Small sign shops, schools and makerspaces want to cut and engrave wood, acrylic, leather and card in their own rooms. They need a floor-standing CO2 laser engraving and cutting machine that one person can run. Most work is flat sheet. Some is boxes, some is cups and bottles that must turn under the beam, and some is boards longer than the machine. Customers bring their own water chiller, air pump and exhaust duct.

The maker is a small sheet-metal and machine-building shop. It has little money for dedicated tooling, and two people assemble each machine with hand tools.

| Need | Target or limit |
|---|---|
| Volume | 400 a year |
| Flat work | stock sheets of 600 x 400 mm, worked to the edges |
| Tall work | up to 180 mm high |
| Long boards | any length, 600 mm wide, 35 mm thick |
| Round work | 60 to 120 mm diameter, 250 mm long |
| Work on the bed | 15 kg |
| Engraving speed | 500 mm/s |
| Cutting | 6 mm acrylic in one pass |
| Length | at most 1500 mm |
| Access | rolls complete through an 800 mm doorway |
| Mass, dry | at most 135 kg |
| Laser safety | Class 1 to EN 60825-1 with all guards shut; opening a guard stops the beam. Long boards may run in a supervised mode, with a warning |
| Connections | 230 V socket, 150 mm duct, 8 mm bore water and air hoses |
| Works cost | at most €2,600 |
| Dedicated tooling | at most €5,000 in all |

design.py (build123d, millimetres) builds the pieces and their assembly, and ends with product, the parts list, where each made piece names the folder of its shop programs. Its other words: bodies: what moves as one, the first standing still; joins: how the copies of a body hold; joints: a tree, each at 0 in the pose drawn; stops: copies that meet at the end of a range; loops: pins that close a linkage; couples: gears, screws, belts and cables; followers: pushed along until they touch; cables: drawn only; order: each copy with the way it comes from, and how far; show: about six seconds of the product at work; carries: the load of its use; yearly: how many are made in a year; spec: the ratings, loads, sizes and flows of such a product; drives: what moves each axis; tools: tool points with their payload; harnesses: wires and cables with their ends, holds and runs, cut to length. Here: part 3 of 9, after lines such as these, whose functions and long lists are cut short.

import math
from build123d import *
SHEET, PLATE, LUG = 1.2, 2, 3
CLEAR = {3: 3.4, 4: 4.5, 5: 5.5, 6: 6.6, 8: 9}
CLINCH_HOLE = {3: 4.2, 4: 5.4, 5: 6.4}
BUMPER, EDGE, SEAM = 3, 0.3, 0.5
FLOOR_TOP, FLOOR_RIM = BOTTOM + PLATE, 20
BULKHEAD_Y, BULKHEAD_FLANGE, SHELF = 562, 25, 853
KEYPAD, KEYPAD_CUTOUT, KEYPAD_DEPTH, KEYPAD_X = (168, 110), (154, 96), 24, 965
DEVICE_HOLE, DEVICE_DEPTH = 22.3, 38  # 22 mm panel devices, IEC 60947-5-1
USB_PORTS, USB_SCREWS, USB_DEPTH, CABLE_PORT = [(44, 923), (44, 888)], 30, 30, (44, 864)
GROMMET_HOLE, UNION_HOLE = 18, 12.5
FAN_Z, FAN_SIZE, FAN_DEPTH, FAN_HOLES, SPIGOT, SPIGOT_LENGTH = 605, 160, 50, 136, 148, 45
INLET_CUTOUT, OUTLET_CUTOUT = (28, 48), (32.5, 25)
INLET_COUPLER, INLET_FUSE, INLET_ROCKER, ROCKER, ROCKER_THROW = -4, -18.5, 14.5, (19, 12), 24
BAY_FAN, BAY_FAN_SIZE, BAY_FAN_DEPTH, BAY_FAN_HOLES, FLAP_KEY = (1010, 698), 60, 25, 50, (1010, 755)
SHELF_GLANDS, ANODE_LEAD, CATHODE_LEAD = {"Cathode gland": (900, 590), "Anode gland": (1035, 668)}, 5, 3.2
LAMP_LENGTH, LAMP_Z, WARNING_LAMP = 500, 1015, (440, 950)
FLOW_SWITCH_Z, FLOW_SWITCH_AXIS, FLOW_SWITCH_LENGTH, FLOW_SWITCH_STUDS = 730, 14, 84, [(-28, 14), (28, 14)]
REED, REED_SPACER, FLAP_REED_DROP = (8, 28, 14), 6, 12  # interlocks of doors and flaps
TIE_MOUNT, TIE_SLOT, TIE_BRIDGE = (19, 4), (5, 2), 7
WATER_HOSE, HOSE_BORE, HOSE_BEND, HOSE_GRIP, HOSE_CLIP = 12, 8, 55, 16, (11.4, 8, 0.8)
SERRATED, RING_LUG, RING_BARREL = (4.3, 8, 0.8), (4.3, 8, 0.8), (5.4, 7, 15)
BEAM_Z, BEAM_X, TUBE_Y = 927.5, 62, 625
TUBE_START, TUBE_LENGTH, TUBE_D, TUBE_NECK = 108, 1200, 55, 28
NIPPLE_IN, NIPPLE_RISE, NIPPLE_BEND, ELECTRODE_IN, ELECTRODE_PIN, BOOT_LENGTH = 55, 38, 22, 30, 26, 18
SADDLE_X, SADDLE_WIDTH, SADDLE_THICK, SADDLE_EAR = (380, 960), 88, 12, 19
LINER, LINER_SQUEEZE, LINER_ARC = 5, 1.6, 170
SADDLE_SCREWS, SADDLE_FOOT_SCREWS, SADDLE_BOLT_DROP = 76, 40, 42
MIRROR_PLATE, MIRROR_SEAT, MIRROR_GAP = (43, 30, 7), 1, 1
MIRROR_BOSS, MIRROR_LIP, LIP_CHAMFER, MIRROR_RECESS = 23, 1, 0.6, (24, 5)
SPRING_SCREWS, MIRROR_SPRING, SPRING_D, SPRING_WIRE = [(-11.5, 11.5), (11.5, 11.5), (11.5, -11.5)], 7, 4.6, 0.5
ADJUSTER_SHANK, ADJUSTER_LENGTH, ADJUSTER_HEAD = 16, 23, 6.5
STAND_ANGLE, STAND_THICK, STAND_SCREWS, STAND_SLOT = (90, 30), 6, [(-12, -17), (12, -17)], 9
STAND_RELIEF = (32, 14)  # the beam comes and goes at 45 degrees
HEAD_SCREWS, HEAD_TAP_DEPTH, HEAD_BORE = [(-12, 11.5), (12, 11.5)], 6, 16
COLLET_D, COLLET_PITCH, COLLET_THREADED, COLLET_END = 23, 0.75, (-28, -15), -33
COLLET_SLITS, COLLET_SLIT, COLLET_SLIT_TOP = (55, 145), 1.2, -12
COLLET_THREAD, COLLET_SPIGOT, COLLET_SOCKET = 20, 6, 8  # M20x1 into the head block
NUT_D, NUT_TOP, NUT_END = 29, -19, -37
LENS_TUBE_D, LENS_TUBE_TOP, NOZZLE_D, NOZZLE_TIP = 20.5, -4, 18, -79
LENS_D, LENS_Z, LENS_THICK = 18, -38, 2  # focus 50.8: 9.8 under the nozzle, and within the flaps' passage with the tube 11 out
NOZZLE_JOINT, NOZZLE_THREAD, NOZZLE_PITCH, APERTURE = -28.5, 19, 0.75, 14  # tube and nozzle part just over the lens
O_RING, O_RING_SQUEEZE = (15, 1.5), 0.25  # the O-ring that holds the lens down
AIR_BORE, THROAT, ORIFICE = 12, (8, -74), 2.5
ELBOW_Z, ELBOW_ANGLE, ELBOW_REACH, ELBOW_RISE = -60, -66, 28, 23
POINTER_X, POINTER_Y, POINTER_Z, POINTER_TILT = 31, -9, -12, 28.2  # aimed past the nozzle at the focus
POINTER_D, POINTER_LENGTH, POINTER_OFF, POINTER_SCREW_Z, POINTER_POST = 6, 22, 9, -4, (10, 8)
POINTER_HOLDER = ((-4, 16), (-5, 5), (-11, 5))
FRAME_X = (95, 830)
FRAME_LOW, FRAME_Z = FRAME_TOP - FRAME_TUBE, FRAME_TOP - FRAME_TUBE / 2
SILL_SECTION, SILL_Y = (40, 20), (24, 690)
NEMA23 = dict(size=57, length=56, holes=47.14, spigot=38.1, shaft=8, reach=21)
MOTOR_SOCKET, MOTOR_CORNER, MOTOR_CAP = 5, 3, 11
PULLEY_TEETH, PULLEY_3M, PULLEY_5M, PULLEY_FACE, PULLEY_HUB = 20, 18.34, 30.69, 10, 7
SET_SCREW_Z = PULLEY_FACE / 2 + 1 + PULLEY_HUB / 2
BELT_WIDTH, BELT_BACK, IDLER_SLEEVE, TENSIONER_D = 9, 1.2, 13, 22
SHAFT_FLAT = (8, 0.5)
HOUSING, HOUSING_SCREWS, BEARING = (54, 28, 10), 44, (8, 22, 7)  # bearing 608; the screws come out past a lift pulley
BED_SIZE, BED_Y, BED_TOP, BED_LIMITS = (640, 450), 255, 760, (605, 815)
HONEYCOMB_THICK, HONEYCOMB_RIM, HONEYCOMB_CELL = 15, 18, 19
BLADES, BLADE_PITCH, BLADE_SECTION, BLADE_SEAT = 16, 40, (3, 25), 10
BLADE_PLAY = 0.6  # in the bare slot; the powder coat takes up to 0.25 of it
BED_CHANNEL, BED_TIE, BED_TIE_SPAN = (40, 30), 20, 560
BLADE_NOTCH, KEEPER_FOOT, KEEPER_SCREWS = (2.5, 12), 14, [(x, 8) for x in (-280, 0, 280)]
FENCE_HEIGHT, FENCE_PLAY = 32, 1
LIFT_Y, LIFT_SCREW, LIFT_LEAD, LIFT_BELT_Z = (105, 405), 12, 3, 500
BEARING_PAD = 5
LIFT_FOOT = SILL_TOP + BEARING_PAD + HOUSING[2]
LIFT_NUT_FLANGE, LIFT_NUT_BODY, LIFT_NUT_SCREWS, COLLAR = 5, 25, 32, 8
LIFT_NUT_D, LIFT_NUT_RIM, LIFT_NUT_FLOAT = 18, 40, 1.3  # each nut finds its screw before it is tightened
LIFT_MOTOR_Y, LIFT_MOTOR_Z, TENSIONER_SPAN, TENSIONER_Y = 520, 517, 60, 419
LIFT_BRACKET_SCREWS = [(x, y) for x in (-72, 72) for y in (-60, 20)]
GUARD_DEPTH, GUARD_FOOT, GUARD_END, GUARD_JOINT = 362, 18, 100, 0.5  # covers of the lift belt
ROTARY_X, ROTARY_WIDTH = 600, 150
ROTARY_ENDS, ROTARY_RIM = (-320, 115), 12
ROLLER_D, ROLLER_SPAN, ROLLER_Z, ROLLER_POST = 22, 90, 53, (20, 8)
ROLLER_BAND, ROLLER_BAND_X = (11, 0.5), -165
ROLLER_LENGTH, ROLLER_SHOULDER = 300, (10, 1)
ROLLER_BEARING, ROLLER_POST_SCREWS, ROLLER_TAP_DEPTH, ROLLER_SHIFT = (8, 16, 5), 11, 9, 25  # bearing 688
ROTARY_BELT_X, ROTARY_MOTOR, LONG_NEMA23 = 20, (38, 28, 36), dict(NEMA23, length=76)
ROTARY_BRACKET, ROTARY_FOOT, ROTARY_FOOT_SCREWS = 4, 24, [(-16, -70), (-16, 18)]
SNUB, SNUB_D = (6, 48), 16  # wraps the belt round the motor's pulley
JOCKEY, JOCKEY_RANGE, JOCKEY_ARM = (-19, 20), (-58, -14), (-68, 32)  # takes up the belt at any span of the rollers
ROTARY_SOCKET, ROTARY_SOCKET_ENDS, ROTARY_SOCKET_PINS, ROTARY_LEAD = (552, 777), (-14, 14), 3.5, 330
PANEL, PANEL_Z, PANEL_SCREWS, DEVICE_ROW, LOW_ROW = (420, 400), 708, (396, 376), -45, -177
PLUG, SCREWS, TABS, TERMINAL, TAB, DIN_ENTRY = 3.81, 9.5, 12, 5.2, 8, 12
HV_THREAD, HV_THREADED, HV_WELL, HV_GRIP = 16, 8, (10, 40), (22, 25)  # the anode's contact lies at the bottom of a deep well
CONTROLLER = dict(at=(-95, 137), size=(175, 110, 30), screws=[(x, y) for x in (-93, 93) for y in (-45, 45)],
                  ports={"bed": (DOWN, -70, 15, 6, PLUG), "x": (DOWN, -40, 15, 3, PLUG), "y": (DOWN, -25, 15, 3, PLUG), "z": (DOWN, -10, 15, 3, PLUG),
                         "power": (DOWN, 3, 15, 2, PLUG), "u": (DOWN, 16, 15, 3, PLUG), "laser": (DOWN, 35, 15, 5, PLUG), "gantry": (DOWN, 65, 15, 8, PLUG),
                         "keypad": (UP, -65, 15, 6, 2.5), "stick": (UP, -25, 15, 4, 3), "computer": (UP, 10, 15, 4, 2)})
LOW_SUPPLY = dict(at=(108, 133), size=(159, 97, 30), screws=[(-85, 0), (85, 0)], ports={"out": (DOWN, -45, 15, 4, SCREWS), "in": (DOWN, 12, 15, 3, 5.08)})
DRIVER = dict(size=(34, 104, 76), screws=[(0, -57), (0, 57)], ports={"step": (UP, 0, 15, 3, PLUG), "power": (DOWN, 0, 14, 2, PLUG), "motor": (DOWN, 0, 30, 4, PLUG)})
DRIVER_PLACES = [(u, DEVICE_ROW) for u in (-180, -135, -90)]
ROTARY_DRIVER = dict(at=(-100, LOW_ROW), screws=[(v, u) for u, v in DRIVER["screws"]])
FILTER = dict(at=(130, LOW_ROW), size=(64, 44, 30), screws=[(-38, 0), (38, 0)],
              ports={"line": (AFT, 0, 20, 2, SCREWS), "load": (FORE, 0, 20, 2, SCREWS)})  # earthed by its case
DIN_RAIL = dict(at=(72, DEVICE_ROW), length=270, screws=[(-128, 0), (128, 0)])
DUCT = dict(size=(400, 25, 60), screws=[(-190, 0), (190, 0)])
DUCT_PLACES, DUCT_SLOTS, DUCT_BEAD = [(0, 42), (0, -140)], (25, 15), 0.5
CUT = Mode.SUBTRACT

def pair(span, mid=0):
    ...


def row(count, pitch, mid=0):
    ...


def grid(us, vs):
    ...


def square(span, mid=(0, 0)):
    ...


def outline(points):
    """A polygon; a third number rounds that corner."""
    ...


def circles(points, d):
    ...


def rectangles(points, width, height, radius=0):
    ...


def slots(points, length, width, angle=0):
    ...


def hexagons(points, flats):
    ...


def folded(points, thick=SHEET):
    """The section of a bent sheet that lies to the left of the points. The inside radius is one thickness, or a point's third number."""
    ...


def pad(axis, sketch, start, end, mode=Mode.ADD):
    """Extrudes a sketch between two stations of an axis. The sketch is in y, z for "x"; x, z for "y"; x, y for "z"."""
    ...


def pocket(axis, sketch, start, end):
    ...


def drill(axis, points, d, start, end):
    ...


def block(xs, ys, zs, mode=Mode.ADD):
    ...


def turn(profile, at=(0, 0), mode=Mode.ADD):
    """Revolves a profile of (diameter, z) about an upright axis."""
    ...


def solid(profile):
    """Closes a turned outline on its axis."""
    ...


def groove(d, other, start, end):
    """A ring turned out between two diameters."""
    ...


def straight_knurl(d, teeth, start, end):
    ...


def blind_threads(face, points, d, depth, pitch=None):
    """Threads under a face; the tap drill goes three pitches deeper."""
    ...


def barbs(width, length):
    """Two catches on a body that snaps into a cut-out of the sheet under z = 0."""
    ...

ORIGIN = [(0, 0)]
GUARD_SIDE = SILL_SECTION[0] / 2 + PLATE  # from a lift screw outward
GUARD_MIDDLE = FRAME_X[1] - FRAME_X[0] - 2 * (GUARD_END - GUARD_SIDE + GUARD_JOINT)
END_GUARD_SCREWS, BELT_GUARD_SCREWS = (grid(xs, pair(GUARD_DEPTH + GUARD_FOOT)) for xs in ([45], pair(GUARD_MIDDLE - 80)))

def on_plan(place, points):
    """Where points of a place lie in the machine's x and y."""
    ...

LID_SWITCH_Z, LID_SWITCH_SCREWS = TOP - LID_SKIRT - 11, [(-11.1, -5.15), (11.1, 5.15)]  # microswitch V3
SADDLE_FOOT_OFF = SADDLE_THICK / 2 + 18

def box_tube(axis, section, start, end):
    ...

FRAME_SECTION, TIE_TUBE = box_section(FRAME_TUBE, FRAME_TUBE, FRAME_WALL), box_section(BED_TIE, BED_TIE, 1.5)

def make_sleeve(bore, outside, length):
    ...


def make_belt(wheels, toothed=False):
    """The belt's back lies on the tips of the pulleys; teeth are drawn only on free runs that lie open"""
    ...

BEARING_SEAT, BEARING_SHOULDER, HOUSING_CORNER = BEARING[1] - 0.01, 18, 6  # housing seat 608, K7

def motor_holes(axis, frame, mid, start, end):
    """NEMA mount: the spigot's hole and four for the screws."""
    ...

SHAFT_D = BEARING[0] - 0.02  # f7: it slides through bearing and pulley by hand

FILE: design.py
def make_mirror_spring():
    """Four working coils between closed and ground ends."""
    rise, bore = MIRROR_SPRING - 1.2 * SPRING_WIRE, SPRING_D - 2 * SPRING_WIRE
    with BuildPart() as part:
        with BuildLine():
            coils = Helix(rise / 4, rise, (SPRING_D + bore) / 4, (0, 0, (MIRROR_SPRING - rise) / 2))
        with BuildSketch(Plane(coils @ 0, z_dir=coils % 0)):
            Circle(0.45 * SPRING_WIRE)
        sweep(is_frenet=True)
        for z in (0, MIRROR_SPRING - SPRING_WIRE):
            turn([(bore, z), (SPRING_D, z), (SPRING_D, z + SPRING_WIRE), (bore, z + SPRING_WIRE)])
    return part.part


ADJUSTER_OUTLINE = [(1, 0), (3, 1), (3, ADJUSTER_SHANK), (ADJUSTER_HEAD - 2 * EDGE, ADJUSTER_SHANK), (ADJUSTER_HEAD, ADJUSTER_SHANK + EDGE),
                    (ADJUSTER_HEAD, ADJUSTER_LENGTH - EDGE), (ADJUSTER_HEAD - 2 * EDGE, ADJUSTER_LENGTH)]


def make_adjuster():
    with BuildPart() as part:
        turn(solid(ADJUSTER_OUTLINE))  # M3
        straight_knurl(ADJUSTER_HEAD, 24, ADJUSTER_SHANK, ADJUSTER_LENGTH)
    return part.part


STAND_SOLE = SHELF - BEAM_Z


def make_mirror_stand():
    """A length of aluminium angle, about the middle of the mirror's face, y up."""
    top, front, toe = STAND_SOLE + STAND_ANGLE[0], MIRROR_SEAT - STAND_THICK, MIRROR_SEAT - STAND_ANGLE[1]
    with BuildPart() as part:
        pad("x", outline([(STAND_SOLE, MIRROR_SEAT), (top, MIRROR_SEAT), (top, front), (STAND_SOLE + STAND_THICK, front),
                          (STAND_SOLE + STAND_THICK, toe), (STAND_SOLE, toe)]), *pair(MIRROR_PLATE[0]))
        drill("z", ORIGIN, MIRROR_RECESS[0], front, MIRROR_SEAT)
        pocket("z", slots(ORIGIN, *STAND_RELIEF), front, MIRROR_SEAT)
        drill("z", SPRING_SCREWS, 3, front, MIRROR_SEAT)
        pocket("y", slots(STAND_SCREWS, STAND_SLOT, CLEAR[4], 90), STAND_SOLE, STAND_SOLE + STAND_THICK)
    return part.part


def closing_cone(d):
    """The point of that diameter on the cone of collet and nut, 1 in 2.5."""
    return d, COLLET_END + 2 + 2.5 * (d - COLLET_NOSE)


COLLET_NOSE = COLLET_D - 1
COLLET_JAWS = [closing_cone(COLLET_NOSE - 0.8), closing_cone(COLLET_NOSE), (COLLET_NOSE, COLLET_THREADED[0]), (COLLET_D, COLLET_THREADED[0] + 0.5),
               (COLLET_D, -PLATE)]
COLLET_NECK = [(COLLET_THREAD - 1.4, COLLET_SPIGOT), (COLLET_THREAD, COLLET_SPIGOT - 0.7), (COLLET_THREAD, -PLATE)]
COLLET_RELIEF = (COLLET_THREAD - 1.4, COLLET_THREAD, -PLATE, 0)
COLLET_BORE = [(LENS_TUBE_D, COLLET_END), (LENS_TUBE_D, LENS_TUBE_TOP), (HEAD_BORE, LENS_TUBE_TOP)]


def make_collet():
    with BuildPart() as part:
        turn([*COLLET_JAWS, *COLLET_NECK[::-1], (HEAD_BORE, COLLET_SPIGOT), *COLLET_BORE[::-1]])
        groove(*COLLET_RELIEF)
        for angle in COLLET_SLITS:
            pocket("z", slots(ORIGIN, 2 * COLLET_D, COLLET_SLIT, angle), COLLET_END, COLLET_SLIT_TOP)
    return part.part


NUT_OUTLINE = [(NUT_D - 2, NUT_TOP), (NUT_D, NUT_TOP - 1), (NUT_D, NUT_END + 1), (NUT_D - 2, NUT_END)]
NUT_CONE = [closing_cone(COLLET_NOSE + 0.2), closing_cone(COLLET_NOSE - 1), (COLLET_NOSE - 1, NUT_END)]
NUT_RELIEF = (COLLET_D + 0.4, COLLET_NOSE, NUT_CONE[0][1], NUT_CONE[0][1] + 2)
NUT_MOUTH = COLLET_D + 1.5


def make_collet_nut():
    """Its cone closes the collet on the lens tube."""
    with BuildPart() as part:
        turn([*NUT_OUTLINE, *NUT_CONE[::-1], (COLLET_D, NUT_CONE[0][1]), (COLLET_D, NUT_TOP - (NUT_MOUTH - COLLET_D) / 2), (NUT_MOUTH, NUT_TOP)])
        groove(*NUT_RELIEF)
        straight_knurl(NUT_D, 72, NUT_END, NUT_TOP)
    return part.part


BARREL_D, CUP_END, LENS_POCKET, CUP_THREAD_END = LENS_TUBE_D - 0.06, LENS_Z - 1.5, LENS_D + 0.2, LENS_Z + LENS_THICK + 0.5
TUBE_NOSE, NOSE_D = LENS_Z + LENS_THICK + O_RING[1] - O_RING_SQUEEZE, LENS_D - 0.1
LENS_BARREL = [(NOSE_D, TUBE_NOSE), (NOSE_D, TUBE_NOSE + 0.5), (NOZZLE_THREAD, TUBE_NOSE + 1), (NOZZLE_THREAD, NOZZLE_JOINT), (BARREL_D, NOZZLE_JOINT),
               (BARREL_D, LENS_TUBE_TOP - EDGE), (BARREL_D - 2 * EDGE, LENS_TUBE_TOP)]
BARREL_RELIEF = (NOSE_D, NOZZLE_THREAD, NOZZLE_JOINT - 2 * NOZZLE_PITCH, NOZZLE_JOINT)
NOZZLE, LENS_CUP = [(5, NOZZLE_TIP), (NOZZLE_D, NOZZLE_TIP + 11), (NOZZLE_D, CUP_END)], [(BARREL_D, NOZZLE_JOINT), (BARREL_D, CUP_END)]
AIR_BORE_END = NOZZLE[1][1]


def make_lens_tube():
    """Its shoulder stops on the nozzle's rim, so that its nose squeezes the O-ring on the lens by a set amount."""
    with BuildPart() as part:
        turn(solid(LENS_BARREL))  # M19x0.75
        groove(*BARREL_RELIEF)
        drill("z", ORIGIN, APERTURE, TUBE_NOSE, LENS_TUBE_TOP)
    return part.part


def make_nozzle():
    """It comes off with the lens lying in its cup."""
    with BuildPart() as part:
        turn(solid([*LENS_CUP, *NOZZLE[::-1]]))
        for d, floor in ((AIR_BORE, AIR_BORE_END), THROAT):
            turn([(0, LENS_Z), (d, LENS_Z), (d, floor), (0, floor - 0.3 * d)], mode=CUT)
        drill("z", ORIGIN, ORIFICE, NOZZLE_TIP, AIR_BORE_END)
        drill("z", ORIGIN, LENS_POCKET, LENS_Z, NOZZLE_JOINT)
        drill("z", ORIGIN, NOZZLE_THREAD, CUP_THREAD_END, NOZZLE_JOINT)  # M19x0.75
        drill("x", [(0, ELBOW_Z)], 6, 0, NOZZLE_D)  # M6 air port
    return part.part


def make_elbow_stud():
    """About the point where its axis meets the lens axis."""
    with BuildPart() as part:
        pad("x", circles(ORIGIN, 6), 6, 10.5)
        pad("x", hexagons(ORIGIN, 11), 10.5, 14)
        drill("x", ORIGIN, 3, 6, 14)
    return part.part


def make_elbow_body():
    at = (ELBOW_REACH, 0)
    with BuildPart() as part:
        pad("x", circles(ORIGIN, 10), 14, ELBOW_REACH)
        turn([(0, -6), (11, -6, 3), (11, 7), (14, 8), (14, ELBOW_RISE - 4), (0, ELBOW_RISE - 4)], at)
        drill("x", ORIGIN, 3, 14, ELBOW_REACH)
        drill("z", [at], 4, -2, 8)
        drill("z", [at], 6, 8, ELBOW_RISE)  # push-in 6
    return part.part


def make_elbow_collar():
    with BuildPart() as part:
        pad("z", circles(ORIGIN, 9), 0, 1.5)
        with BuildSketch(Plane.XY.offset(1.5)):
            Ellipse(7, 5)  # the release flange
        extrude(amount=1.5)
        drill("z", ORIGIN, 6, 0, 3)
    return part.part


def make_pointer_post():
    with BuildPart() as part:
        block(*map(pair, POINTER_POST), (POINTER_Z - 5, -PLATE))
        drill("z", ORIGIN, 3, POINTER_Z, -PLATE)
        drill("z", ORIGIN, 2.5, POINTER_Z - 5, POINTER_Z)
        drill("y", [(0, POINTER_Z)], CLEAR[3], *pair(POINTER_POST[1]))
    return part.part


def make_pointer_holder():
    """About its pivot screw."""
    with BuildPart() as part:
        block(*POINTER_HOLDER)
        drill("y", ORIGIN, 3, *POINTER_HOLDER[1])
        drill("z", [(POINTER_OFF, 0)], POINTER_D + 0.1, *POINTER_HOLDER[2])
        drill("x", [(0, POINTER_SCREW_Z)], 4, POINTER_OFF, POINTER_HOLDER[0][1])
    return part.part


def hose_nipple(axis, point, root, tip):
    """For an 8 mm hose, with a bead that keeps the clip on."""
    back = math.copysign(1, root - tip)
    pad(axis, circles([point], HOSE_BORE), root, tip)
    pad(axis, circles([point], HOSE_BORE + 0.8), tip + 2 * back, tip + 4 * back)


def make_tube_glass():
    """Along z from the output end: gas store outside, water jacket within it, discharge bore in the middle."""
    end, inlet = TUBE_LENGTH, TUBE_LENGTH - NIPPLE_IN
    with BuildPart() as part:
        turn([(9, 12), (TUBE_NECK, 12), (TUBE_NECK, 70), (TUBE_D, 90, 10), (TUBE_D, end - 90, 10), (TUBE_NECK, end - 70), (TUBE_NECK, end - 12), (9, end - 12)])
        turn([(TUBE_NECK, 74), (TUBE_D - 4, 92), (TUBE_D - 4, end - 92), (TUBE_NECK, end - 74)], mode=CUT)
        hose_nipple("y", (0, NIPPLE_IN), 12, NIPPLE_RISE)  # the water leaves at the top, so that no air stays in the jacket
        pad("y", circles([(0, inlet)], 9), -NIPPLE_RISE - 5, -12)
        hose_nipple("z", (0, -NIPPLE_RISE), inlet, inlet - NIPPLE_BEND)
        turn([(12, 45), (24, 45), (24, end - 45), (12, end - 45)], mode=CUT)
        drill("y", [(0, NIPPLE_IN)], 6, 9, NIPPLE_RISE)
        drill("y", [(0, inlet)], 6.5, -NIPPLE_RISE - 3.5, -9)
        drill("z", [(0, -NIPPLE_RISE)], 6, inlet - NIPPLE_BEND, inlet)
        pad("x", circles([(0, 110)], 7), 5, 13.5)  # gas return from the store to the bore
        drill("x", [(0, 110)], 4, 0, 16)
        for start in (12, end - 40):
            drill("z", ORIGIN, 18, start, start + 28)  # electrode chambers
        drill("y", grid([0], (ELECTRODE_IN, end - ELECTRODE_IN)), 2, 0, 14)
    return part.part


def make_tube_electrode():
    with BuildPart() as part:
        pad("z", circles(ORIGIN, 18), *pair(20))
        pad("y", circles(ORIGIN, 2), 0, ELECTRODE_PIN)
        drill("z", ORIGIN, 16, *pair(20))
    return part.part


def make_tube_mirror():
    with BuildPart() as part:
        turn([(0, 9), (14, 9), (14, 0), (30, 0), (30, 12), (0, 12)])
    return part.part


SADDLE_BORE = TUBE_D + 2 * (LINER - LINER_SQUEEZE)
SADDLE_BOLTS, SADDLE_TAP_DEPTH = grid(pair(SADDLE_FOOT_SCREWS), [-SADDLE_BOLT_DROP]), 13


def make_saddle():
    """About the tube's axis. Its cap seats on it, so that the screws can't crush the glass."""
    with BuildPart() as part:
        block(pair(SADDLE_THICK), pair(SADDLE_WIDTH), (-SADDLE_BOLT_DROP - 10, 0))
        drill("x", ORIGIN, SADDLE_BORE, *pair(SADDLE_THICK))
        drill("x", SADDLE_BOLTS, 4, *pair(SADDLE_THICK))
        blind_threads(Plane.XY, grid([0], pair(SADDLE_SCREWS)), 4, SADDLE_TAP_DEPTH)
    return part.part


def make_saddle_cap():
    with BuildPart() as part:
        pad("x", circles(ORIGIN, SADDLE_BORE + 10), *pair(SADDLE_THICK))
        block(pair(SADDLE_THICK), pair(SADDLE_WIDTH), (0, SADDLE_EAR))
        split(bisect_by=Plane.XY)
        fillet(part.edges().filter_by(Axis.X).group_by(Axis.Z)[-1].sort_by(Axis.Y)[1:3], 3.5)
        drill("x", ORIGIN, SADDLE_BORE, *pair(SADDLE_THICK))
        drill("z", grid([0], pair(SADDLE_SCREWS)), CLEAR[4], 0, SADDLE_EAR)
    return part.part


def make_saddle_liner():
    """A strip of EPDM sponge laid into the bore, drawn unsqueezed."""
    end = Plane.XZ.rotated((-LINER_ARC / 2, 0, 0))
    with BuildPart() as part:
        revolve(end * rectangles([(0, (SADDLE_BORE - LINER) / 2)], SADDLE_THICK, LINER), Axis.X, LINER_ARC)
    return part.part


def make_saddle_foot():
    """About the tube's axis; its slots set the tube's height and line."""
    sole, face = SHELF - BEAM_Z, SADDLE_THICK / 2
    with BuildPart() as part:
        pad("y", folded([(face, -SADDLE_BOLT_DROP + 10), (face, sole), (SADDLE_FOOT_OFF + 9, sole)], PLATE), *pair(SADDLE_FOOT_SCREWS + 24))
        pocket("x", slots(SADDLE_BOLTS, 12, CLEAR[4], 90), face, face + PLATE)
        pocket("z", slots(grid([SADDLE_FOOT_OFF], pair(SADDLE_FOOT_SCREWS)), 12, CLEAR[4], 90), sole, sole + PLATE)
    return part.part


# ======================================================================== Bed and lift

def make_bed_channel():
    (width, height), span = BED_CHANNEL, FRAME_X[1] - FRAME_X[0]
    with BuildPart() as part:
        pad("x", folded([(-width / 2, height), (-width / 2, 0), (width / 2, 0), (width / 2, height)], PLATE), *pair(span + LIFT_NUT_RIM + 6))
        pocket("y", rectangles(grid(row(BLADES, BLADE_PITCH), [height]), BLADE_SECTION[0] + BLADE_PLAY, 2 * BLADE_SEAT), *pair(width))
        drill("z", grid(pair(span), [0]), LIFT_NUT_D + 2 * LIFT_NUT_FLOAT, 0, PLATE)
        drill("z", [(u, 0) for x in pair(span) for u in pair(LIFT_NUT_SCREWS, x)], 4 + 2 * LIFT_NUT_FLOAT, 0, PLATE)
        drill("z", KEEPER_SCREWS, CLINCH_HOLE[4], 0, PLATE)
    return part.part


def make_bed_fence():
    """Keeps blades and honeycomb in place; about the bed's middle, its ends on the front channel."""
    side, front, channel = BED_SIZE[0] / 2 + FENCE_PLAY, -BED_SIZE[1] / 2 - FENCE_PLAY, LIFT_Y[0] - BED_CHANNEL[0] / 2 - BED_Y
    with BuildPart() as part:
        pad("z", folded([(side, channel), (side, front), (-side, front), (-side, channel)]), 0, FENCE_HEIGHT)
    return part.part


TIE_LENGTH = LIFT_Y[1] - LIFT_Y[0] - BED_CHANNEL[0]


def make_bed_tie():
    with BuildPart() as part:
        box_tube("y", TIE_TUBE, *pair(TIE_LENGTH))
    return part.part


BLADE_FLANK = [(BLADE_SECTION[0] / 2, 0), (BLADE_SECTION[0] / 2, BLADE_SECTION[1] - 5), (0.6, BLADE_SECTION[1])]
BLADE_OUTLINE = [*BLADE_FLANK, *[(-x, z) for x, z in BLADE_FLANK[::-1]]]


def make_blade():
    with BuildPart() as part:
        pad("y", outline(BLADE_OUTLINE), *pair(BED_SIZE[1]))
        pocket("x", rectangles(grid(pair(LIFT_Y[1] - LIFT_Y[0]), [BLADE_SECTION[1]]), BLADE_NOTCH[0], 2 * BLADE_NOTCH[1]), *pair(BLADE_SECTION[0]))
    return part.part

def make_blade_keeper():
    """Stands on a bed channel's floor, and laps over the blades in their notches to hold them down."""
    ridge = BED_CHANNEL[1] - PLATE - BLADE_SEAT + BLADE_SECTION[1]
    with BuildPart() as part:
        pad("x", folded([(-SHEET / 2, ridge - 1), (-SHEET / 2, 0), (KEEPER_FOOT, 0)]), *pair(BED_SIZE[0]))
        pocket("y", rectangles(grid(row(BLADES, BLADE_PITCH), [0]), BLADE_SECTION[0] + BLADE_PLAY, 2 * (ridge - BLADE_NOTCH[1]) + BLADE_PLAY),
               *pair(BED_CHANNEL[0]))
        drill("z", KEEPER_SCREWS, CLEAR[4], 0, SHEET)
    return part.part


def make_honeycomb():
    pitch = HONEYCOMB_CELL + 0.4
    cell = hexagons(ORIGIN, HONEYCOMB_CELL).wire()
    cells = HexLocations(pitch / 2, int((BED_SIZE[0] - 2 * HONEYCOMB_RIM) / (pitch * math.cos(math.radians(30)))), int((BED_SIZE[1] - 2 * HONEYCOMB_RIM) / pitch))
    core = Face(rectangles(ORIGIN, *BED_SIZE).wire(), [place * cell for place in cells])
    with BuildPart() as part:
        extrude(core, HONEYCOMB_THICK, dir=(0, 0, 1), clean=False)
    return part.part


def make_lift_screw():
    """Tr12x3 with turned ends, from the lower bearing's face, which carries the load; it floats 1 mm under the upper bearing."""
    length, journal = FRAME_LOW - HOUSING[2] - LIFT_FOOT, BEARING[2]
    with BuildPart() as part:
        turn([(0, -journal), (8, -journal), (8, 0), (10, 0), (10, 33), (LIFT_SCREW, 33), (LIFT_SCREW, length - 1), (8, length - 1), (8, length + journal),
              (0, length + journal)])
        block((5 - SHAFT_FLAT[1], 5), pair(10), pair(SHAFT_FLAT[0], LIFT_BELT_Z + SET_SCREW_Z - LIFT_FOOT), CUT)
    return part.part


def make_bearing_pad():
    """Slides out from under a lift screw's lower bearing, so that the endless belt passes through the gap."""
    with BuildPart() as part:
        pad("z", rectangles(ORIGIN, *HOUSING[:2], HOUSING_CORNER), 0, BEARING_PAD)
        pocket("z", slots(grid(pair(HOUSING[0]), [0]), HOUSING[0] - HOUSING_SCREWS + CLEAR[5], CLEAR[5]), 0, BEARING_PAD)
    return part.part


def make_lift_nut():
    with BuildPart() as part:
        turn([(LIFT_SCREW + 0.1, -LIFT_NUT_FLANGE), (LIFT_NUT_RIM, -LIFT_NUT_FLANGE), (LIFT_NUT_RIM, 0), (LIFT_NUT_D, 0), (LIFT_NUT_D, LIFT_NUT_BODY),
              (LIFT_SCREW + 0.1, LIFT_NUT_BODY)])
        drill("z", grid(pair(LIFT_NUT_SCREWS), [0]), 4, -LIFT_NUT_FLANGE, 0)
    return part.part


def make_stop_collar():
    with BuildPart() as part:
        turn([(LIFT_SCREW, 0), (22, 0), (22, COLLAR), (LIFT_SCREW, COLLAR)])
        drill("x", [(0, COLLAR / 2)], 4, 0, 11)
    return part.part


def make_lift_motor_bracket():
    """About the motor's face; its tongue carries the two tensioners, and its apron shuts the pulley in."""
    sole, reach = FLOOR_TOP - LIFT_MOTOR_Z, TENSIONER_Y - LIFT_MOTOR_Y
    with BuildPart() as part:
        pad("y", folded([(-82, sole), (-56, sole), (-56, -PLATE), (56, -PLATE), (56, sole), (82, sole)], PLATE), -75, 35)
        pad("z", rectangles([(0, reach + 10)], TENSIONER_SPAN + 30, 54, 5), -PLATE, 0)
        pad("x", folded([(42, sole + 6), (42, 0), (30, 0)], PLATE), *pair(100))
        motor_holes("z", NEMA23, (0, 0), -PLATE, 0)
        pocket("z", slots(grid(pair(TENSIONER_SPAN), [reach]), 20, CLEAR[5], 90), -PLATE, 0)
        drill("z", LIFT_BRACKET_SCREWS, CLEAR[5], sole, sole + PLATE)
    return part.part


GUARD_HEIGHT = LIFT_MOTOR_Z - FLOOR_TOP


def guard_deck(start, end, screws):
    """A length of the deck over the lift belt, which also catches the spent beam and the offcuts. Its feet stand on z = 0."""
    wall, toe = GUARD_DEPTH / 2 - SHEET, GUARD_DEPTH / 2 + GUARD_FOOT
    pad("x", folded([(-toe, 0), (-wall, 0), (-wall, GUARD_HEIGHT), (wall, GUARD_HEIGHT), (wall, 0), (toe, 0)]), start, end)
    drill("z", screws, CLEAR[5], 0, SHEET)


def make_belt_guard():
    rear = GUARD_DEPTH / 2 + GUARD_FOOT
    with BuildPart() as part:
        guard_deck(*pair(GUARD_MIDDLE), BELT_GUARD_SCREWS)
        block(pair(TENSIONER_SPAN + 34), (TENSIONER_Y - BED_Y - 19, rear), (0, GUARD_HEIGHT + SHEET), CUT)  # the tensioners' nuts stay in reach
        block(pair(180), (0, rear), (0, 6), CUT)  # clear of the motor bracket's feet
    return part.part


def make_end_guard():
    """About the line of two lift screws, onto which it slides from the inside."""
    with BuildPart() as part:
        guard_deck(-GUARD_SIDE, GUARD_END - GUARD_SIDE, END_GUARD_SCREWS)
        block(pair(2 * GUARD_SIDE + 8), pair(GUARD_DEPTH + 2 * GUARD_FOOT), (0, SILL_SECTION[1] + 2), CUT)  # over the sill
        pocket("z", slots(grid([-GUARD_SIDE], pair(LIFT_Y[1] - LIFT_Y[0])), 2 * GUARD_SIDE + 14, 11.8), GUARD_HEIGHT, GUARD_HEIGHT + SHEET)
    return part.part


def make_guard_wall():
    with BuildPart() as part:
        pad("x", rectangles([(0, GUARD_HEIGHT / 2)], GUARD_DEPTH - 6, GUARD_HEIGHT, 2), -GUARD_SIDE, PLATE - GUARD_SIDE)
    return part.part


# ======================================================================== Rotary attachment

ROLLER_POST_X = pair(ROLLER_LENGTH + 2 * ROLLER_SHOULDER[1] + ROLLER_POST[1], -ROLLER_LENGTH / 2)
ROTARY_FOOT_HOLES = on_plan(Pos(ROTARY_MOTOR), ROTARY_FOOT_SCREWS)


def make_rotary_base():
    """It stands on its rims. The front roller's posts shift in slots: closed up, the rollers take work from 50 mm."""
    half, (front, rear) = ROTARY_WIDTH / 2, pair(ROLLER_SPAN)
    with BuildPart() as part:
        pad("x", folded([(half, -ROTARY_RIM), (half, 0), (-half, 0), (-half, -ROTARY_RIM)], PLATE), *ROTARY_ENDS)
        drill("z", grid(ROLLER_POST_X, pair(ROLLER_POST_SCREWS, rear)) + ROTARY_FOOT_HOLES, CLEAR[4], -PLATE, 0)
        pocket("z", slots(grid(ROLLER_POST_X, [front + ROLLER_SHIFT / 2]), ROLLER_SHIFT + ROLLER_POST_SCREWS + CLEAR[4], CLEAR[4], 90), -PLATE, 0)
    return part.part


def make_rotary_motor_bracket():
    """About the foot of the motor's face; NEMA 23 mount, tapped M4. Its low arm carries the jockey pulley."""
    (_, y, z), half = ROTARY_MOTOR, NEMA23["size"] / 2
    axis, tip, (first, last) = (0, z), JOCKEY_ARM[0] - y, JOCKEY_RANGE
    with BuildPart() as part:
        pad("y", folded([(-ROTARY_FOOT, 0), (0, 0), (0, z + half)], ROTARY_BRACKET), tip, half)
        block((-ROTARY_BRACKET, 0), (tip, -half), (JOCKEY_ARM[1], z + half), CUT)
        chamfer(part.edges().filter_by(Axis.X).group_by(Axis.Z)[-1], MOTOR_CORNER)
        pocket("x", slots([((first + last) / 2 - y, JOCKEY[1])], last - first + CLEAR[5], CLEAR[5]), -ROTARY_BRACKET, 0)
        drill("x", [(SNUB[0] - y, SNUB[1])], 5, -ROTARY_BRACKET, 0)
        drill("x", [axis], NEMA23["spigot"] + 0.3, -ROTARY_BRACKET, 0)
        drill("x", square(NEMA23["holes"], axis), 4, -ROTARY_BRACKET, 0)
        drill("z", ROTARY_FOOT_SCREWS, 4, 0, ROTARY_BRACKET)
    return part.part


ROLLER_TIP, ROLLER_FLAT = ROTARY_BELT_X + SET_SCREW_Z + PULLEY_HUB / 2, ROTARY_BELT_X + SET_SCREW_Z
JOURNAL_D = ROLLER_BEARING[0] + 0.005  # k5


def roller_end(driven):
    """The turned outline of one end, from its tip to the knurl. At the driven end a cone leads the bearing onto its journal."""
    shoulder, seat = ROLLER_SHOULDER
    journal = seat + ROLLER_BEARING[2] + 1
    neck = [(JOURNAL_D, seat), (shoulder, seat), (shoulder, 0), (ROLLER_D - 2, 0), (ROLLER_D, -1)]
    if driven:
        return [(SHAFT_D - 1, ROLLER_TIP), (SHAFT_D, ROLLER_TIP - 0.5), (SHAFT_D, journal + 1), (JOURNAL_D, journal), *neck]
    return [(d, -ROLLER_LENGTH - z) for d, z in ((JOURNAL_D - 1, journal), (JOURNAL_D, journal - 0.5), *neck)]


def make_roller():
    with BuildPart() as part:
        turn(solid(roller_end(True) + roller_end(False)[::-1]))  # the barrel's diamond knurl is drawn plain
        pocket("y", rectangles([(ROLLER_BEARING[0] / 2, ROLLER_FLAT)], 2 * SHAFT_FLAT[1], SHAFT_FLAT[0]), *pair(ROLLER_BEARING[0]))
    return part.part


def make_roller_band():
    width, thick = ROLLER_BAND
    return make_sleeve(ROLLER_D + 0.05, ROLLER_D + 2 * thick, width)


ROLLER_SEAT, ROLLER_POST_BORE = ROLLER_BEARING[1] - 0.01, 13  # housing seat 688, K7


def roller_post_outline():
    with BuildSketch() as sketch:
        Circle(ROLLER_POST[0] / 2)
        Rectangle(ROLLER_POST[0], ROLLER_Z, align=(Align.CENTER, Align.MAX))
    return sketch.sketch


def make_roller_post():
    """About the roller's axis; the seat opens toward the roller at z = 0."""
    with BuildPart() as part:
        pad("z", roller_post_outline(), -ROLLER_POST[1], 0)
        drill("z", ORIGIN, ROLLER_SEAT, -ROLLER_BEARING[2], 0)
        chamfer(part.faces().sort_by(Axis.Z)[-1].inner_wires()[0].edges(), EDGE)
        drill("z", ORIGIN, ROLLER_POST_BORE, -ROLLER_POST[1], 0)
        blind_threads(Plane.XZ.offset(ROLLER_Z), grid(pair(ROLLER_POST_SCREWS), [-ROLLER_POST[1] / 2]), 4, ROLLER_TAP_DEPTH)
    return part.part


def make_rotary_belt():
    (front, rear), r = grid(pair(ROLLER_SPAN), [ROLLER_Z]), PULLEY_3M / 2
    return make_belt([(*front, r), (*JOCKEY, r), (*SNUB, -SNUB_D / 2 - BELT_BACK), (*ROTARY_MOTOR[1:], r), (*rear, r)], toothed=True)


def make_rotary_socket():
    """M12 panel socket, IEC 61076-2-101, in a sheet that lies under z = 0; four solder cups behind."""
    cups, mouth = ROTARY_SOCKET_ENDS
    with BuildPart() as part:
        turn([(0, -10), (12, -10), (12, 0), (15, 0), (15, mouth), (12, mouth), (12, mouth - 10), (8, mouth - 10), (8, mouth), (0, mouth)])
        pad("z", hexagons(ORIGIN, 17), 0, 3)
        drill("z", square(ROTARY_SOCKET_PINS), 1.1, mouth - 7, mouth)
        pad("z", circles(square(ROTARY_SOCKET_PINS), 1.4), cups, -10)
    return part.part


# ======================================================================== Controls and services

def make_keypad_case():
    with BuildPart() as part:
        pad("z", rectangles(ORIGIN, *KEYPAD, 6), 0, 3)
        chamfer(part.edges().group_by(Axis.Z)[-1], 1.5)
        block(pair(KEYPAD_CUTOUT[0] - 0.2), pair(KEYPAD_CUTOUT[1] - 0.2), (-KEYPAD_DEPTH, 0))
        block(pair(17.5), pair(6), (-KEYPAD_DEPTH, 6 - KEYPAD_DEPTH), CUT)  # socket
        barbs(KEYPAD_CUTOUT[0], 40)
    return part.part


DISPLAY, DISPLAY_AT = (72, 44), (-23, 9)


def make_keypad_foil():
    with BuildPart() as part:
        pad("z", rectangles(ORIGIN, KEYPAD[0] - 20, KEYPAD[1] - 22, 2), 0, 0.5)
        pocket("z", rectangles([DISPLAY_AT], *DISPLAY), 0, 0.5)
        pad("z", rectangles(grid(row(7, 19.5, -2), [-32]) + grid((37, 56.5), (-17, -2)), 15, 10, 2), 0.5, 1.2)
        pad("z", circles([(47, 35), (47, 14), (34, 24.5), (60, 24.5), (47, 24.5)], 9.5), 0.5, 1.2)  # arrow keys
    return part.part


def make_keypad_display():
    with BuildPart() as part:
        pad("z", rectangles([DISPLAY_AT], *DISPLAY), 0, 0.3)
    return part.part


DEVICE_TABS = grid(pair(TABS), [0]) + grid([0], pair(TABS + 1))


def make_device_body(bezel, height, poles=1):
    """A 22 mm panel device: bezel above z = 0, M22x1 neck, contact block and two tabs a pole below."""
    with BuildPart() as part:
        turn([(0, -DEVICE_DEPTH), (19, -DEVICE_DEPTH), (19, -14), (22, -14), (22, 0), (bezel, 0), (bezel, height - 1), (bezel - 2, height), (16, height), (16, -10), (0, -10)])
        pad("z", rectangles(DEVICE_TABS[:2 * poles], 0.8, 4.8), -DEVICE_DEPTH - TAB, -DEVICE_DEPTH)
    return part.part


def make_warning_lamp():
    with BuildPart() as part:
        turn(solid([(19, -DEVICE_DEPTH), (19, -14), (22, -14), (22, 0), (28, 0), (28, 12, 3)]))
        pad("z", rectangles(DEVICE_TABS[:2], 0.8, 4.8), -DEVICE_DEPTH - TAB, -DEVICE_DEPTH)
    return part.part


def make_stop_mushroom():
    with BuildPart() as part:
        turn([(0, -6), (15.9, -6), (15.9, 11), (40, 11), (40, 17, 3), (20, 20, 20), (0, 20)])
    return part.part


def make_key_barrel():
    with BuildPart() as part:
        pad("z", circles(ORIGIN, 15.9), -10, 13)
        pad("y", outline([(-4, 13), (4, 13), (10, 15), (10, 20, 2), (-10, 20, 2), (-10, 15)]), *pair(2.4))
    return part.part


def make_ring_nut(thread, flats, height):
    with BuildPart() as part:
        pad("z", hexagons(ORIGIN, flats), 0, height)
        drill("z", ORIGIN, thread, 0, height)
    return part.part


def make_usb_socket():
    with BuildPart() as part:
        pad("z", slots(ORIGIN, USB_SCREWS + 9, 11), -8, 0)
        block(pair(19), pair(11), (-USB_DEPTH, 0))
        block(pair(12.5), pair(5.1), (-9, 0), CUT)
        drill("z", grid(pair(USB_SCREWS), [0]), 3, -8, 0)
    return part.part


def make_grommet(blind=False):
    """In a sheet that lies under z = 0."""
    rim, bore = GROMMET_HOLE + 2, GROMMET_HOLE - 4
    with BuildPart() as part:
        turn([(bore, 1), (rim, 1), (rim, 0), (GROMMET_HOLE, 0), (GROMMET_HOLE, -SHEET), (rim - 0.6, -SHEET), (GROMMET_HOLE - 1, -SHEET - 2), (bore, -SHEET - 2)])
        if blind:
            pad("z", circles(ORIGIN, bore), -SHEET - 2, -SHEET - 1)
    return part.part


GLAND_THREAD, GLAND_HEIGHT = 8, 19


def make_gland(lead):
    """On a sheet that lies under z = 0; drawn tight on its lead."""
    with BuildPart() as part:
        turn(solid([(12, -GLAND_THREAD), (12, 13), (14.5, 13), (14.5, GLAND_HEIGHT, 4)]))
        for span in ((0, 3), (7, 14)):
            pad("z", hexagons(ORIGIN, 15), *span)
        drill("z", ORIGIN, lead + 0.1, 0, GLAND_HEIGHT)
        drill("z", ORIGIN, 7, -GLAND_THREAD, 10)
    return part.part


# IEC 60320, from outside with the earth uppermost: live is an inlet's left pin, and an outlet's right contact
COUPLER_PINS, SOCKET_DEPTH, SOCKET_FACE = {"L": (-7, -2), "N": (7, -2), "PE": (0, 2)}, 20, 2.5
INLET_PINS = {pin: (u, v + INLET_COUPLER) for pin, (u, v) in COUPLER_PINS.items()}
OUTLET_PINS = {pin: (-u, v) for pin, (u, v) in COUPLER_PINS.items()}


def socket_body(width, height, pins):
    pad("z", rectangles(ORIGIN, width + 4, height + 4, 2), 0, SOCKET_FACE)
    block(pair(width - 0.2), pair(height - 0.2), (-SOCKET_DEPTH, 0))
    barbs(width, 14)
    pad("z", rectangles(pins.values(), 0.8, 4.8), -SOCKET_DEPTH - TAB, -SOCKET_DEPTH)


def coupler_face(width, height, corner):
    """The keyed outline of an IEC 60320 coupler."""
    x, y = width / 2, height / 2
    return outline([(-x, -y), (x, -y), (x, y - corner), (x - corner, y), (corner - x, y), (-x, y - corner)])


def make_mains_inlet():
    """IEC 60320 C14, with its fuse drawer and the machine's main switch, which lie ahead of its tabs."""
    with BuildPart() as part:
        socket_body(*INLET_CUTOUT, INLET_PINS)
        pocket("z", Pos(0, INLET_COUPLER) * coupler_face(24.4, 16.4, 5.2), -15, SOCKET_FACE)
        pad("z", rectangles(INLET_PINS.values(), 2, 4), -15, -2)
        pocket("z", rectangles([(0, INLET_FUSE)], 22, 7), 2, SOCKET_FACE)
        pocket("z", rectangles([(0, INLET_ROCKER)], ROCKER[0] + 3, ROCKER[1] + 0.2), -7, SOCKET_FACE)
        pad("y", circles(ORIGIN, 2), *pair(ROCKER[1] + 2, INLET_ROCKER))
    return part.part


def make_inlet_rocker():
    """About its pivot."""
    half = ROCKER[0] / 2
    with BuildPart() as part:
        pad("y", outline([(-half, -3), (half, -3), (half, 6, 1), (0, 4.5, 20), (-half, 6, 1)]), *pair(ROCKER[1]))
        drill("y", ORIGIN, 2.1, *pair(ROCKER[1]))
    return part.part


def make_pump_outlet():
    """IEC 60320 sheet F: the shroud of a sheet E plug enters the groove round the boss."""
    with BuildPart() as part:
        socket_body(*OUTLET_CUTOUT, OUTLET_PINS)
        pocket("z", coupler_face(30.5, 22.5, 6.5), -15.5, SOCKET_FACE)
        pad("z", coupler_face(23, 15.5, 5), -15.5, SOCKET_FACE)
        pocket("z", rectangles(OUTLET_PINS.values(), 2.5, 5), -15, SOCKET_FACE)
    return part.part


BARB_OUTSIDE, BARB_INSIDE = 24, 28
OUTER_BARB = [(7.5, BARB_OUTSIDE), (9, BARB_OUTSIDE - 5), (8, BARB_OUTSIDE - 5), (8, 0), (12, 0), (12, -10)]


def make_bulkhead_barb():
    with BuildPart() as part:
        turn(solid([*OUTER_BARB, (8, -10), (8, 5 - BARB_INSIDE), (9, 5 - BARB_INSIDE), (7.5, -BARB_INSIDE)]))
        pad("z", hexagons(ORIGIN, 17), 0, 5)
        drill("z", ORIGIN, 6, -BARB_INSIDE, BARB_OUTSIDE)
    return part.part


def make_flow_switch():
    with BuildPart() as part:
        block(pair(44), pair(22), (0, 26))
        block(pair(66), (-11, 20), (0, 3))
        for tip in pair(FLOW_SWITCH_LENGTH):
            hose_nipple("x", (0, FLOW_SWITCH_AXIS), 0, tip)
        drill("x", [(0, FLOW_SWITCH_AXIS)], 6, *pair(FLOW_SWITCH_LENGTH))
        drill("z", FLOW_SWITCH_STUDS, CLEAR[4], 0, 3)
    return part.part


def make_air_union():
    """A barb for the pump's hose outside, a push-in 6 inside."""
    with BuildPart() as part:
        turn(solid([*OUTER_BARB, (11, -10), (11, 3 - BARB_INSIDE), (8, 3 - BARB_INSIDE), (8, 1.5 - BARB_INSIDE), (11, 1.5 - BARB_INSIDE), (11, -BARB_INSIDE)]))
        pad("z", hexagons(ORIGIN, 17), 0, 5)
        drill("z", ORIGIN, 4, -BARB_INSIDE, BARB_OUTSIDE)
        drill("z", ORIGIN, 6, -BARB_INSIDE, 15 - BARB_INSIDE)
    return part.part


def make_hose_clip():
    """A spring band that squeezes the hose behind the barb's ridge, with two ears for the pliers."""
    bore, width, thick = HOSE_CLIP
    with BuildPart() as part:
        pad("z", circles(ORIGIN, bore + 2 * thick), 0, width)
        with BuildSketch():
            with PolarLocations(bore / 2 + 3, 2, -25, 100):
                Rectangle(6, thick)
        extrude(amount=width)
        drill("z", ORIGIN, bore, 0, width)
    return part.part


def make_reed_case(height=REED[2]):
    """Switch, magnet and spacer have the same outline."""
    with BuildPart() as part:
        pad("z", rectangles(ORIGIN, *REED[:2], 1), 0, height)
    return part.part


def make_tie_mount():
    size, height = TIE_MOUNT
    with BuildPart() as part:
        pad("z", rectangles(ORIGIN, size, size, 2), 0, 1.5)
        block(pair(9), pair(7), (0, height))
        block(pair(TIE_SLOT[0]), pair(size), (1.5, height - 1), CUT)
    return part.part


def make_ring_lug(sleeve, wire_d):
    (bore, outside, thick), (barrel, start, end) = RING_LUG, sleeve
    with BuildPart() as part:
        pad("z", circles(ORIGIN, outside), 0, thick)
        block((0, start + 1), pair(4), (0, thick))
        pad("x", circles([(0, barrel / 2)], barrel + 0.2), start, end)
        drill("x", [(0, barrel / 2)], wire_d, end - 5, end)
        drill("z", ORIGIN, bore, 0, thick)
    return part.part


def make_electrode_boot():
    with BuildPart() as part:
        turn([(2.1, 0), (14, 0), (14, 12), (8, BOOT_LENGTH), (5, BOOT_LENGTH), (5, 7), (2.1, 7)])
    return part.part


def make_anode_plug():
    """About the socket's mouth. Its knurled sleeve turns on the lead; drawn in one with it"""
    (nose, depth), (grip, height) = HV_WELL, HV_GRIP
    with BuildPart() as part:
        turn(solid([(nose - 2, -depth), (nose, 2 - depth), (nose, -HV_THREADED), (HV_THREAD, -HV_THREADED), (HV_THREAD, 0), (grip, 0), (grip, height - 8), (nose, height)]))
        straight_knurl(grip, 24, 0, height)
        drill("z", ORIGIN, ANODE_LEAD, height - 8, height)
    return part.part


def make_lamp():
    with BuildPart() as part:
        pad("x", outline([(-9, 0), (9, 0), (9, 12, 7), (-9, 12, 7)]), *pair(LAMP_LENGTH))
        pad("z", slots(ORIGIN, LAMP_LENGTH + 28, 14), 0, PLATE)
        drill("z", grid(pair(LAMP_LENGTH + 14), [0]), CLEAR[4], 0, PLATE)
    return part.part


def make_lid_switch():
    with BuildPart() as part:
        pad("z", rectangles(ORIGIN, 28, 16, 2), 0, 10)
        drill("z", LID_SWITCH_SCREWS, 3.2, 0, 10)
        drill("y", [(-4, 3.5)], 4.1, -2, 8)
        pad("y", rectangles(grid((0, 8), [5]), 0.8, 4.8), -15, -8)
    return part.part


def make_fan_frame():
    """Its outlet face is z = 0; the rings on its inlet guard the blades."""
    with BuildPart() as part:
        pad("z", rectangles(ORIGIN, FAN_SIZE, FAN_SIZE, 10), 0, 5)
        pad("z", circles(ORIGIN, SPIGOT + 2), 0, FAN_DEPTH)
        drill("z", ORIGIN, SPIGOT - 4, 0, FAN_DEPTH - 2)
        for d in range(SPIGOT - 4, 60, -16):
            turn([(d, FAN_DEPTH - 2), (d, FAN_DEPTH), (d - 12, FAN_DEPTH), (d - 12, FAN_DEPTH - 2)], mode=CUT)
        for angle in (0, 90):
            pad("z", slots(ORIGIN, SPIGOT, 6, angle), FAN_DEPTH - 2, FAN_DEPTH)
        turn([(0, FAN_DEPTH - 2), (50, FAN_DEPTH - 2), (50, 36.2), (30, 36.2), (30, 24), (40, 24), (40, 14), (0, 14)])  # stator
        drill("z", square(FAN_HOLES), CLEAR[4], 0, 5)
    return part.part


def make_fan_rotor():
    with BuildPart() as part:
        pad("z", circles(ORIGIN, 56), 10, 36)
        with PolarLocations(47, 5), Locations(Location((0, 0, 23), (35, 0, 0))):
            Box(44, 32, 1.5)
        turn([(0, 13.8), (40.2, 13.8), (40.2, 24.2), (30.2, 24.2), (30.2, 36), (0, 36)], mode=CUT)
    return part.part


BAY_FAN_SOCKET = (-BAY_FAN_SIZE / 2 - 5, 0)


def make_bay_fan_frame():
    """Its outlet face is z = 0, with the struts that carry the motor."""
    bore = BAY_FAN_SIZE - 3
    with BuildPart() as part:
        pad("z", rectangles(ORIGIN, BAY_FAN_SIZE, BAY_FAN_SIZE, 4), 0, BAY_FAN_DEPTH)
        drill("z", ORIGIN, bore, 0, BAY_FAN_DEPTH - 1.5)
        for d in range(bore, 20, -14):
            groove(d, d - 11, BAY_FAN_DEPTH - 1.5, BAY_FAN_DEPTH)  # guard rings
        for angle, z in grid((0, 90), (0, BAY_FAN_DEPTH - 1.5)):
            pad("z", slots(ORIGIN, BAY_FAN_SIZE - 1, 3, angle), z, z + 1.5)
        turn(solid([(25, 0), (25, 2.8), (14, 2.8), (14, 9), (20, 9), (20, 17)]))  # stator
        pad("z", rectangles([BAY_FAN_SOCKET], 10, 10), BAY_FAN_DEPTH - 8, BAY_FAN_DEPTH)
        pocket("z", rectangles([BAY_FAN_SOCKET], 8.6, 8), BAY_FAN_DEPTH - MOTOR_SOCKET, BAY_FAN_DEPTH)
        drill("z", square(BAY_FAN_HOLES), CLEAR[4], 0, BAY_FAN_DEPTH)
    return part.part


def make_bay_fan_rotor():
    with BuildPart() as part:
        pad("z", circles(ORIGIN, 26), 3, 21)
        with PolarLocations(18.5, 5), Locations(Location((0, 0, 12), (45, 0, 0))):
            Box(16, 16, 1)
        turn(solid([(14.2, 3), (14.2, 8.8), (20.2, 8.8), (20.2, 17.2)]), mode=CUT)
    return part.part


def unit_holes(unit, places=None):
    return [(x + u, y + v) for x, y in places or [unit["at"]] for u, v in unit["screws"]]


PANEL_NUTS = ([p for unit in (CONTROLLER, LOW_SUPPLY, FILTER, DIN_RAIL, ROTARY_DRIVER) for p in unit_holes(unit)]
              + unit_holes(DRIVER, DRIVER_PLACES) + unit_holes(DUCT, DUCT_PLACES))


def make_mounting_plate():
    with BuildPart() as part:
        pad("z", rectangles(ORIGIN, *PANEL, 5), -PLATE, 0)
        drill("z", grid(pair(PANEL_SCREWS[0]), pair(PANEL_SCREWS[1])), CLEAR[4], -PLATE, 0)
        drill("z", PANEL_NUTS, CLINCH_HOLE[4], -PLATE, 0)
    return part.part


def port_place(unit, name):
    """The mouth of a port in a unit's side: z out of it, x along its pins."""
    face, along, height, *_ = unit["ports"][name]
    out, across = Vector(face), Vector(abs(face[1]), abs(face[0]))
    return Location(Plane(Vector(face[0] * unit["size"][0] / 2, face[1] * unit["size"][1] / 2, height) + across * along, across, out))


def make_cased_unit(unit, vents=0):
    """A cased electric unit on its flanged base, with its sockets and terminals in its sides."""
    width, length, height = unit["size"]
    reach = [max(size, 2 * max(abs(p[k]) for p in unit["screws"]) + 10) for k, size in enumerate((width, length))]
    with BuildPart() as part:
        pad("z", rectangles(ORIGIN, *reach, 2), 0, PLATE)
        pad("z", rectangles(ORIGIN, width, length, 2), 0, height)
        drill("z", unit["screws"], CLEAR[4], 0, PLATE)
        for name, (*_, pins, pitch) in unit["ports"].items():
            mouth, places = port_place(unit, name), grid(row(pins, pitch), [0])
            if pitch == HV_THREAD:
                for d, depth in ((HV_THREAD, HV_THREADED + 3), (HV_WELL[0] + 0.2, HV_WELL[1] + 1)):
                    extrude(mouth * circles(places, d), -depth, mode=CUT)
            elif pitch == SCREWS:
                extrude(mouth * circles(places, 0.6 * pitch), -6, mode=CUT)  # the clamps lie deep in insulated funnels
            else:
                extrude(mouth * rectangles(ORIGIN, pins * pitch + 1, min(3 * pitch, 8)), -6, mode=CUT)
        if vents:
            pocket("z", slots(grid([0], row(vents, 8)), width / 2, 4), height - 2, height)
    return part.part


def make_din_rail():
    """35 x 7.5 top hat, IEC 60715."""
    with BuildPart() as part:
        pad("x", outline([(-17.5, 7.5), (-17.5, 6.5), (-13.5, 6.5), (-13.5, 0), (13.5, 0), (13.5, 6.5), (17.5, 6.5), (17.5, 7.5),
                          (12.5, 7.5), (12.5, 1), (-12.5, 1), (-12.5, 7.5)]), *pair(DIN_RAIL["length"]))
        drill("z", DIN_RAIL["screws"], CLEAR[4], 0, 1)
    return part.part
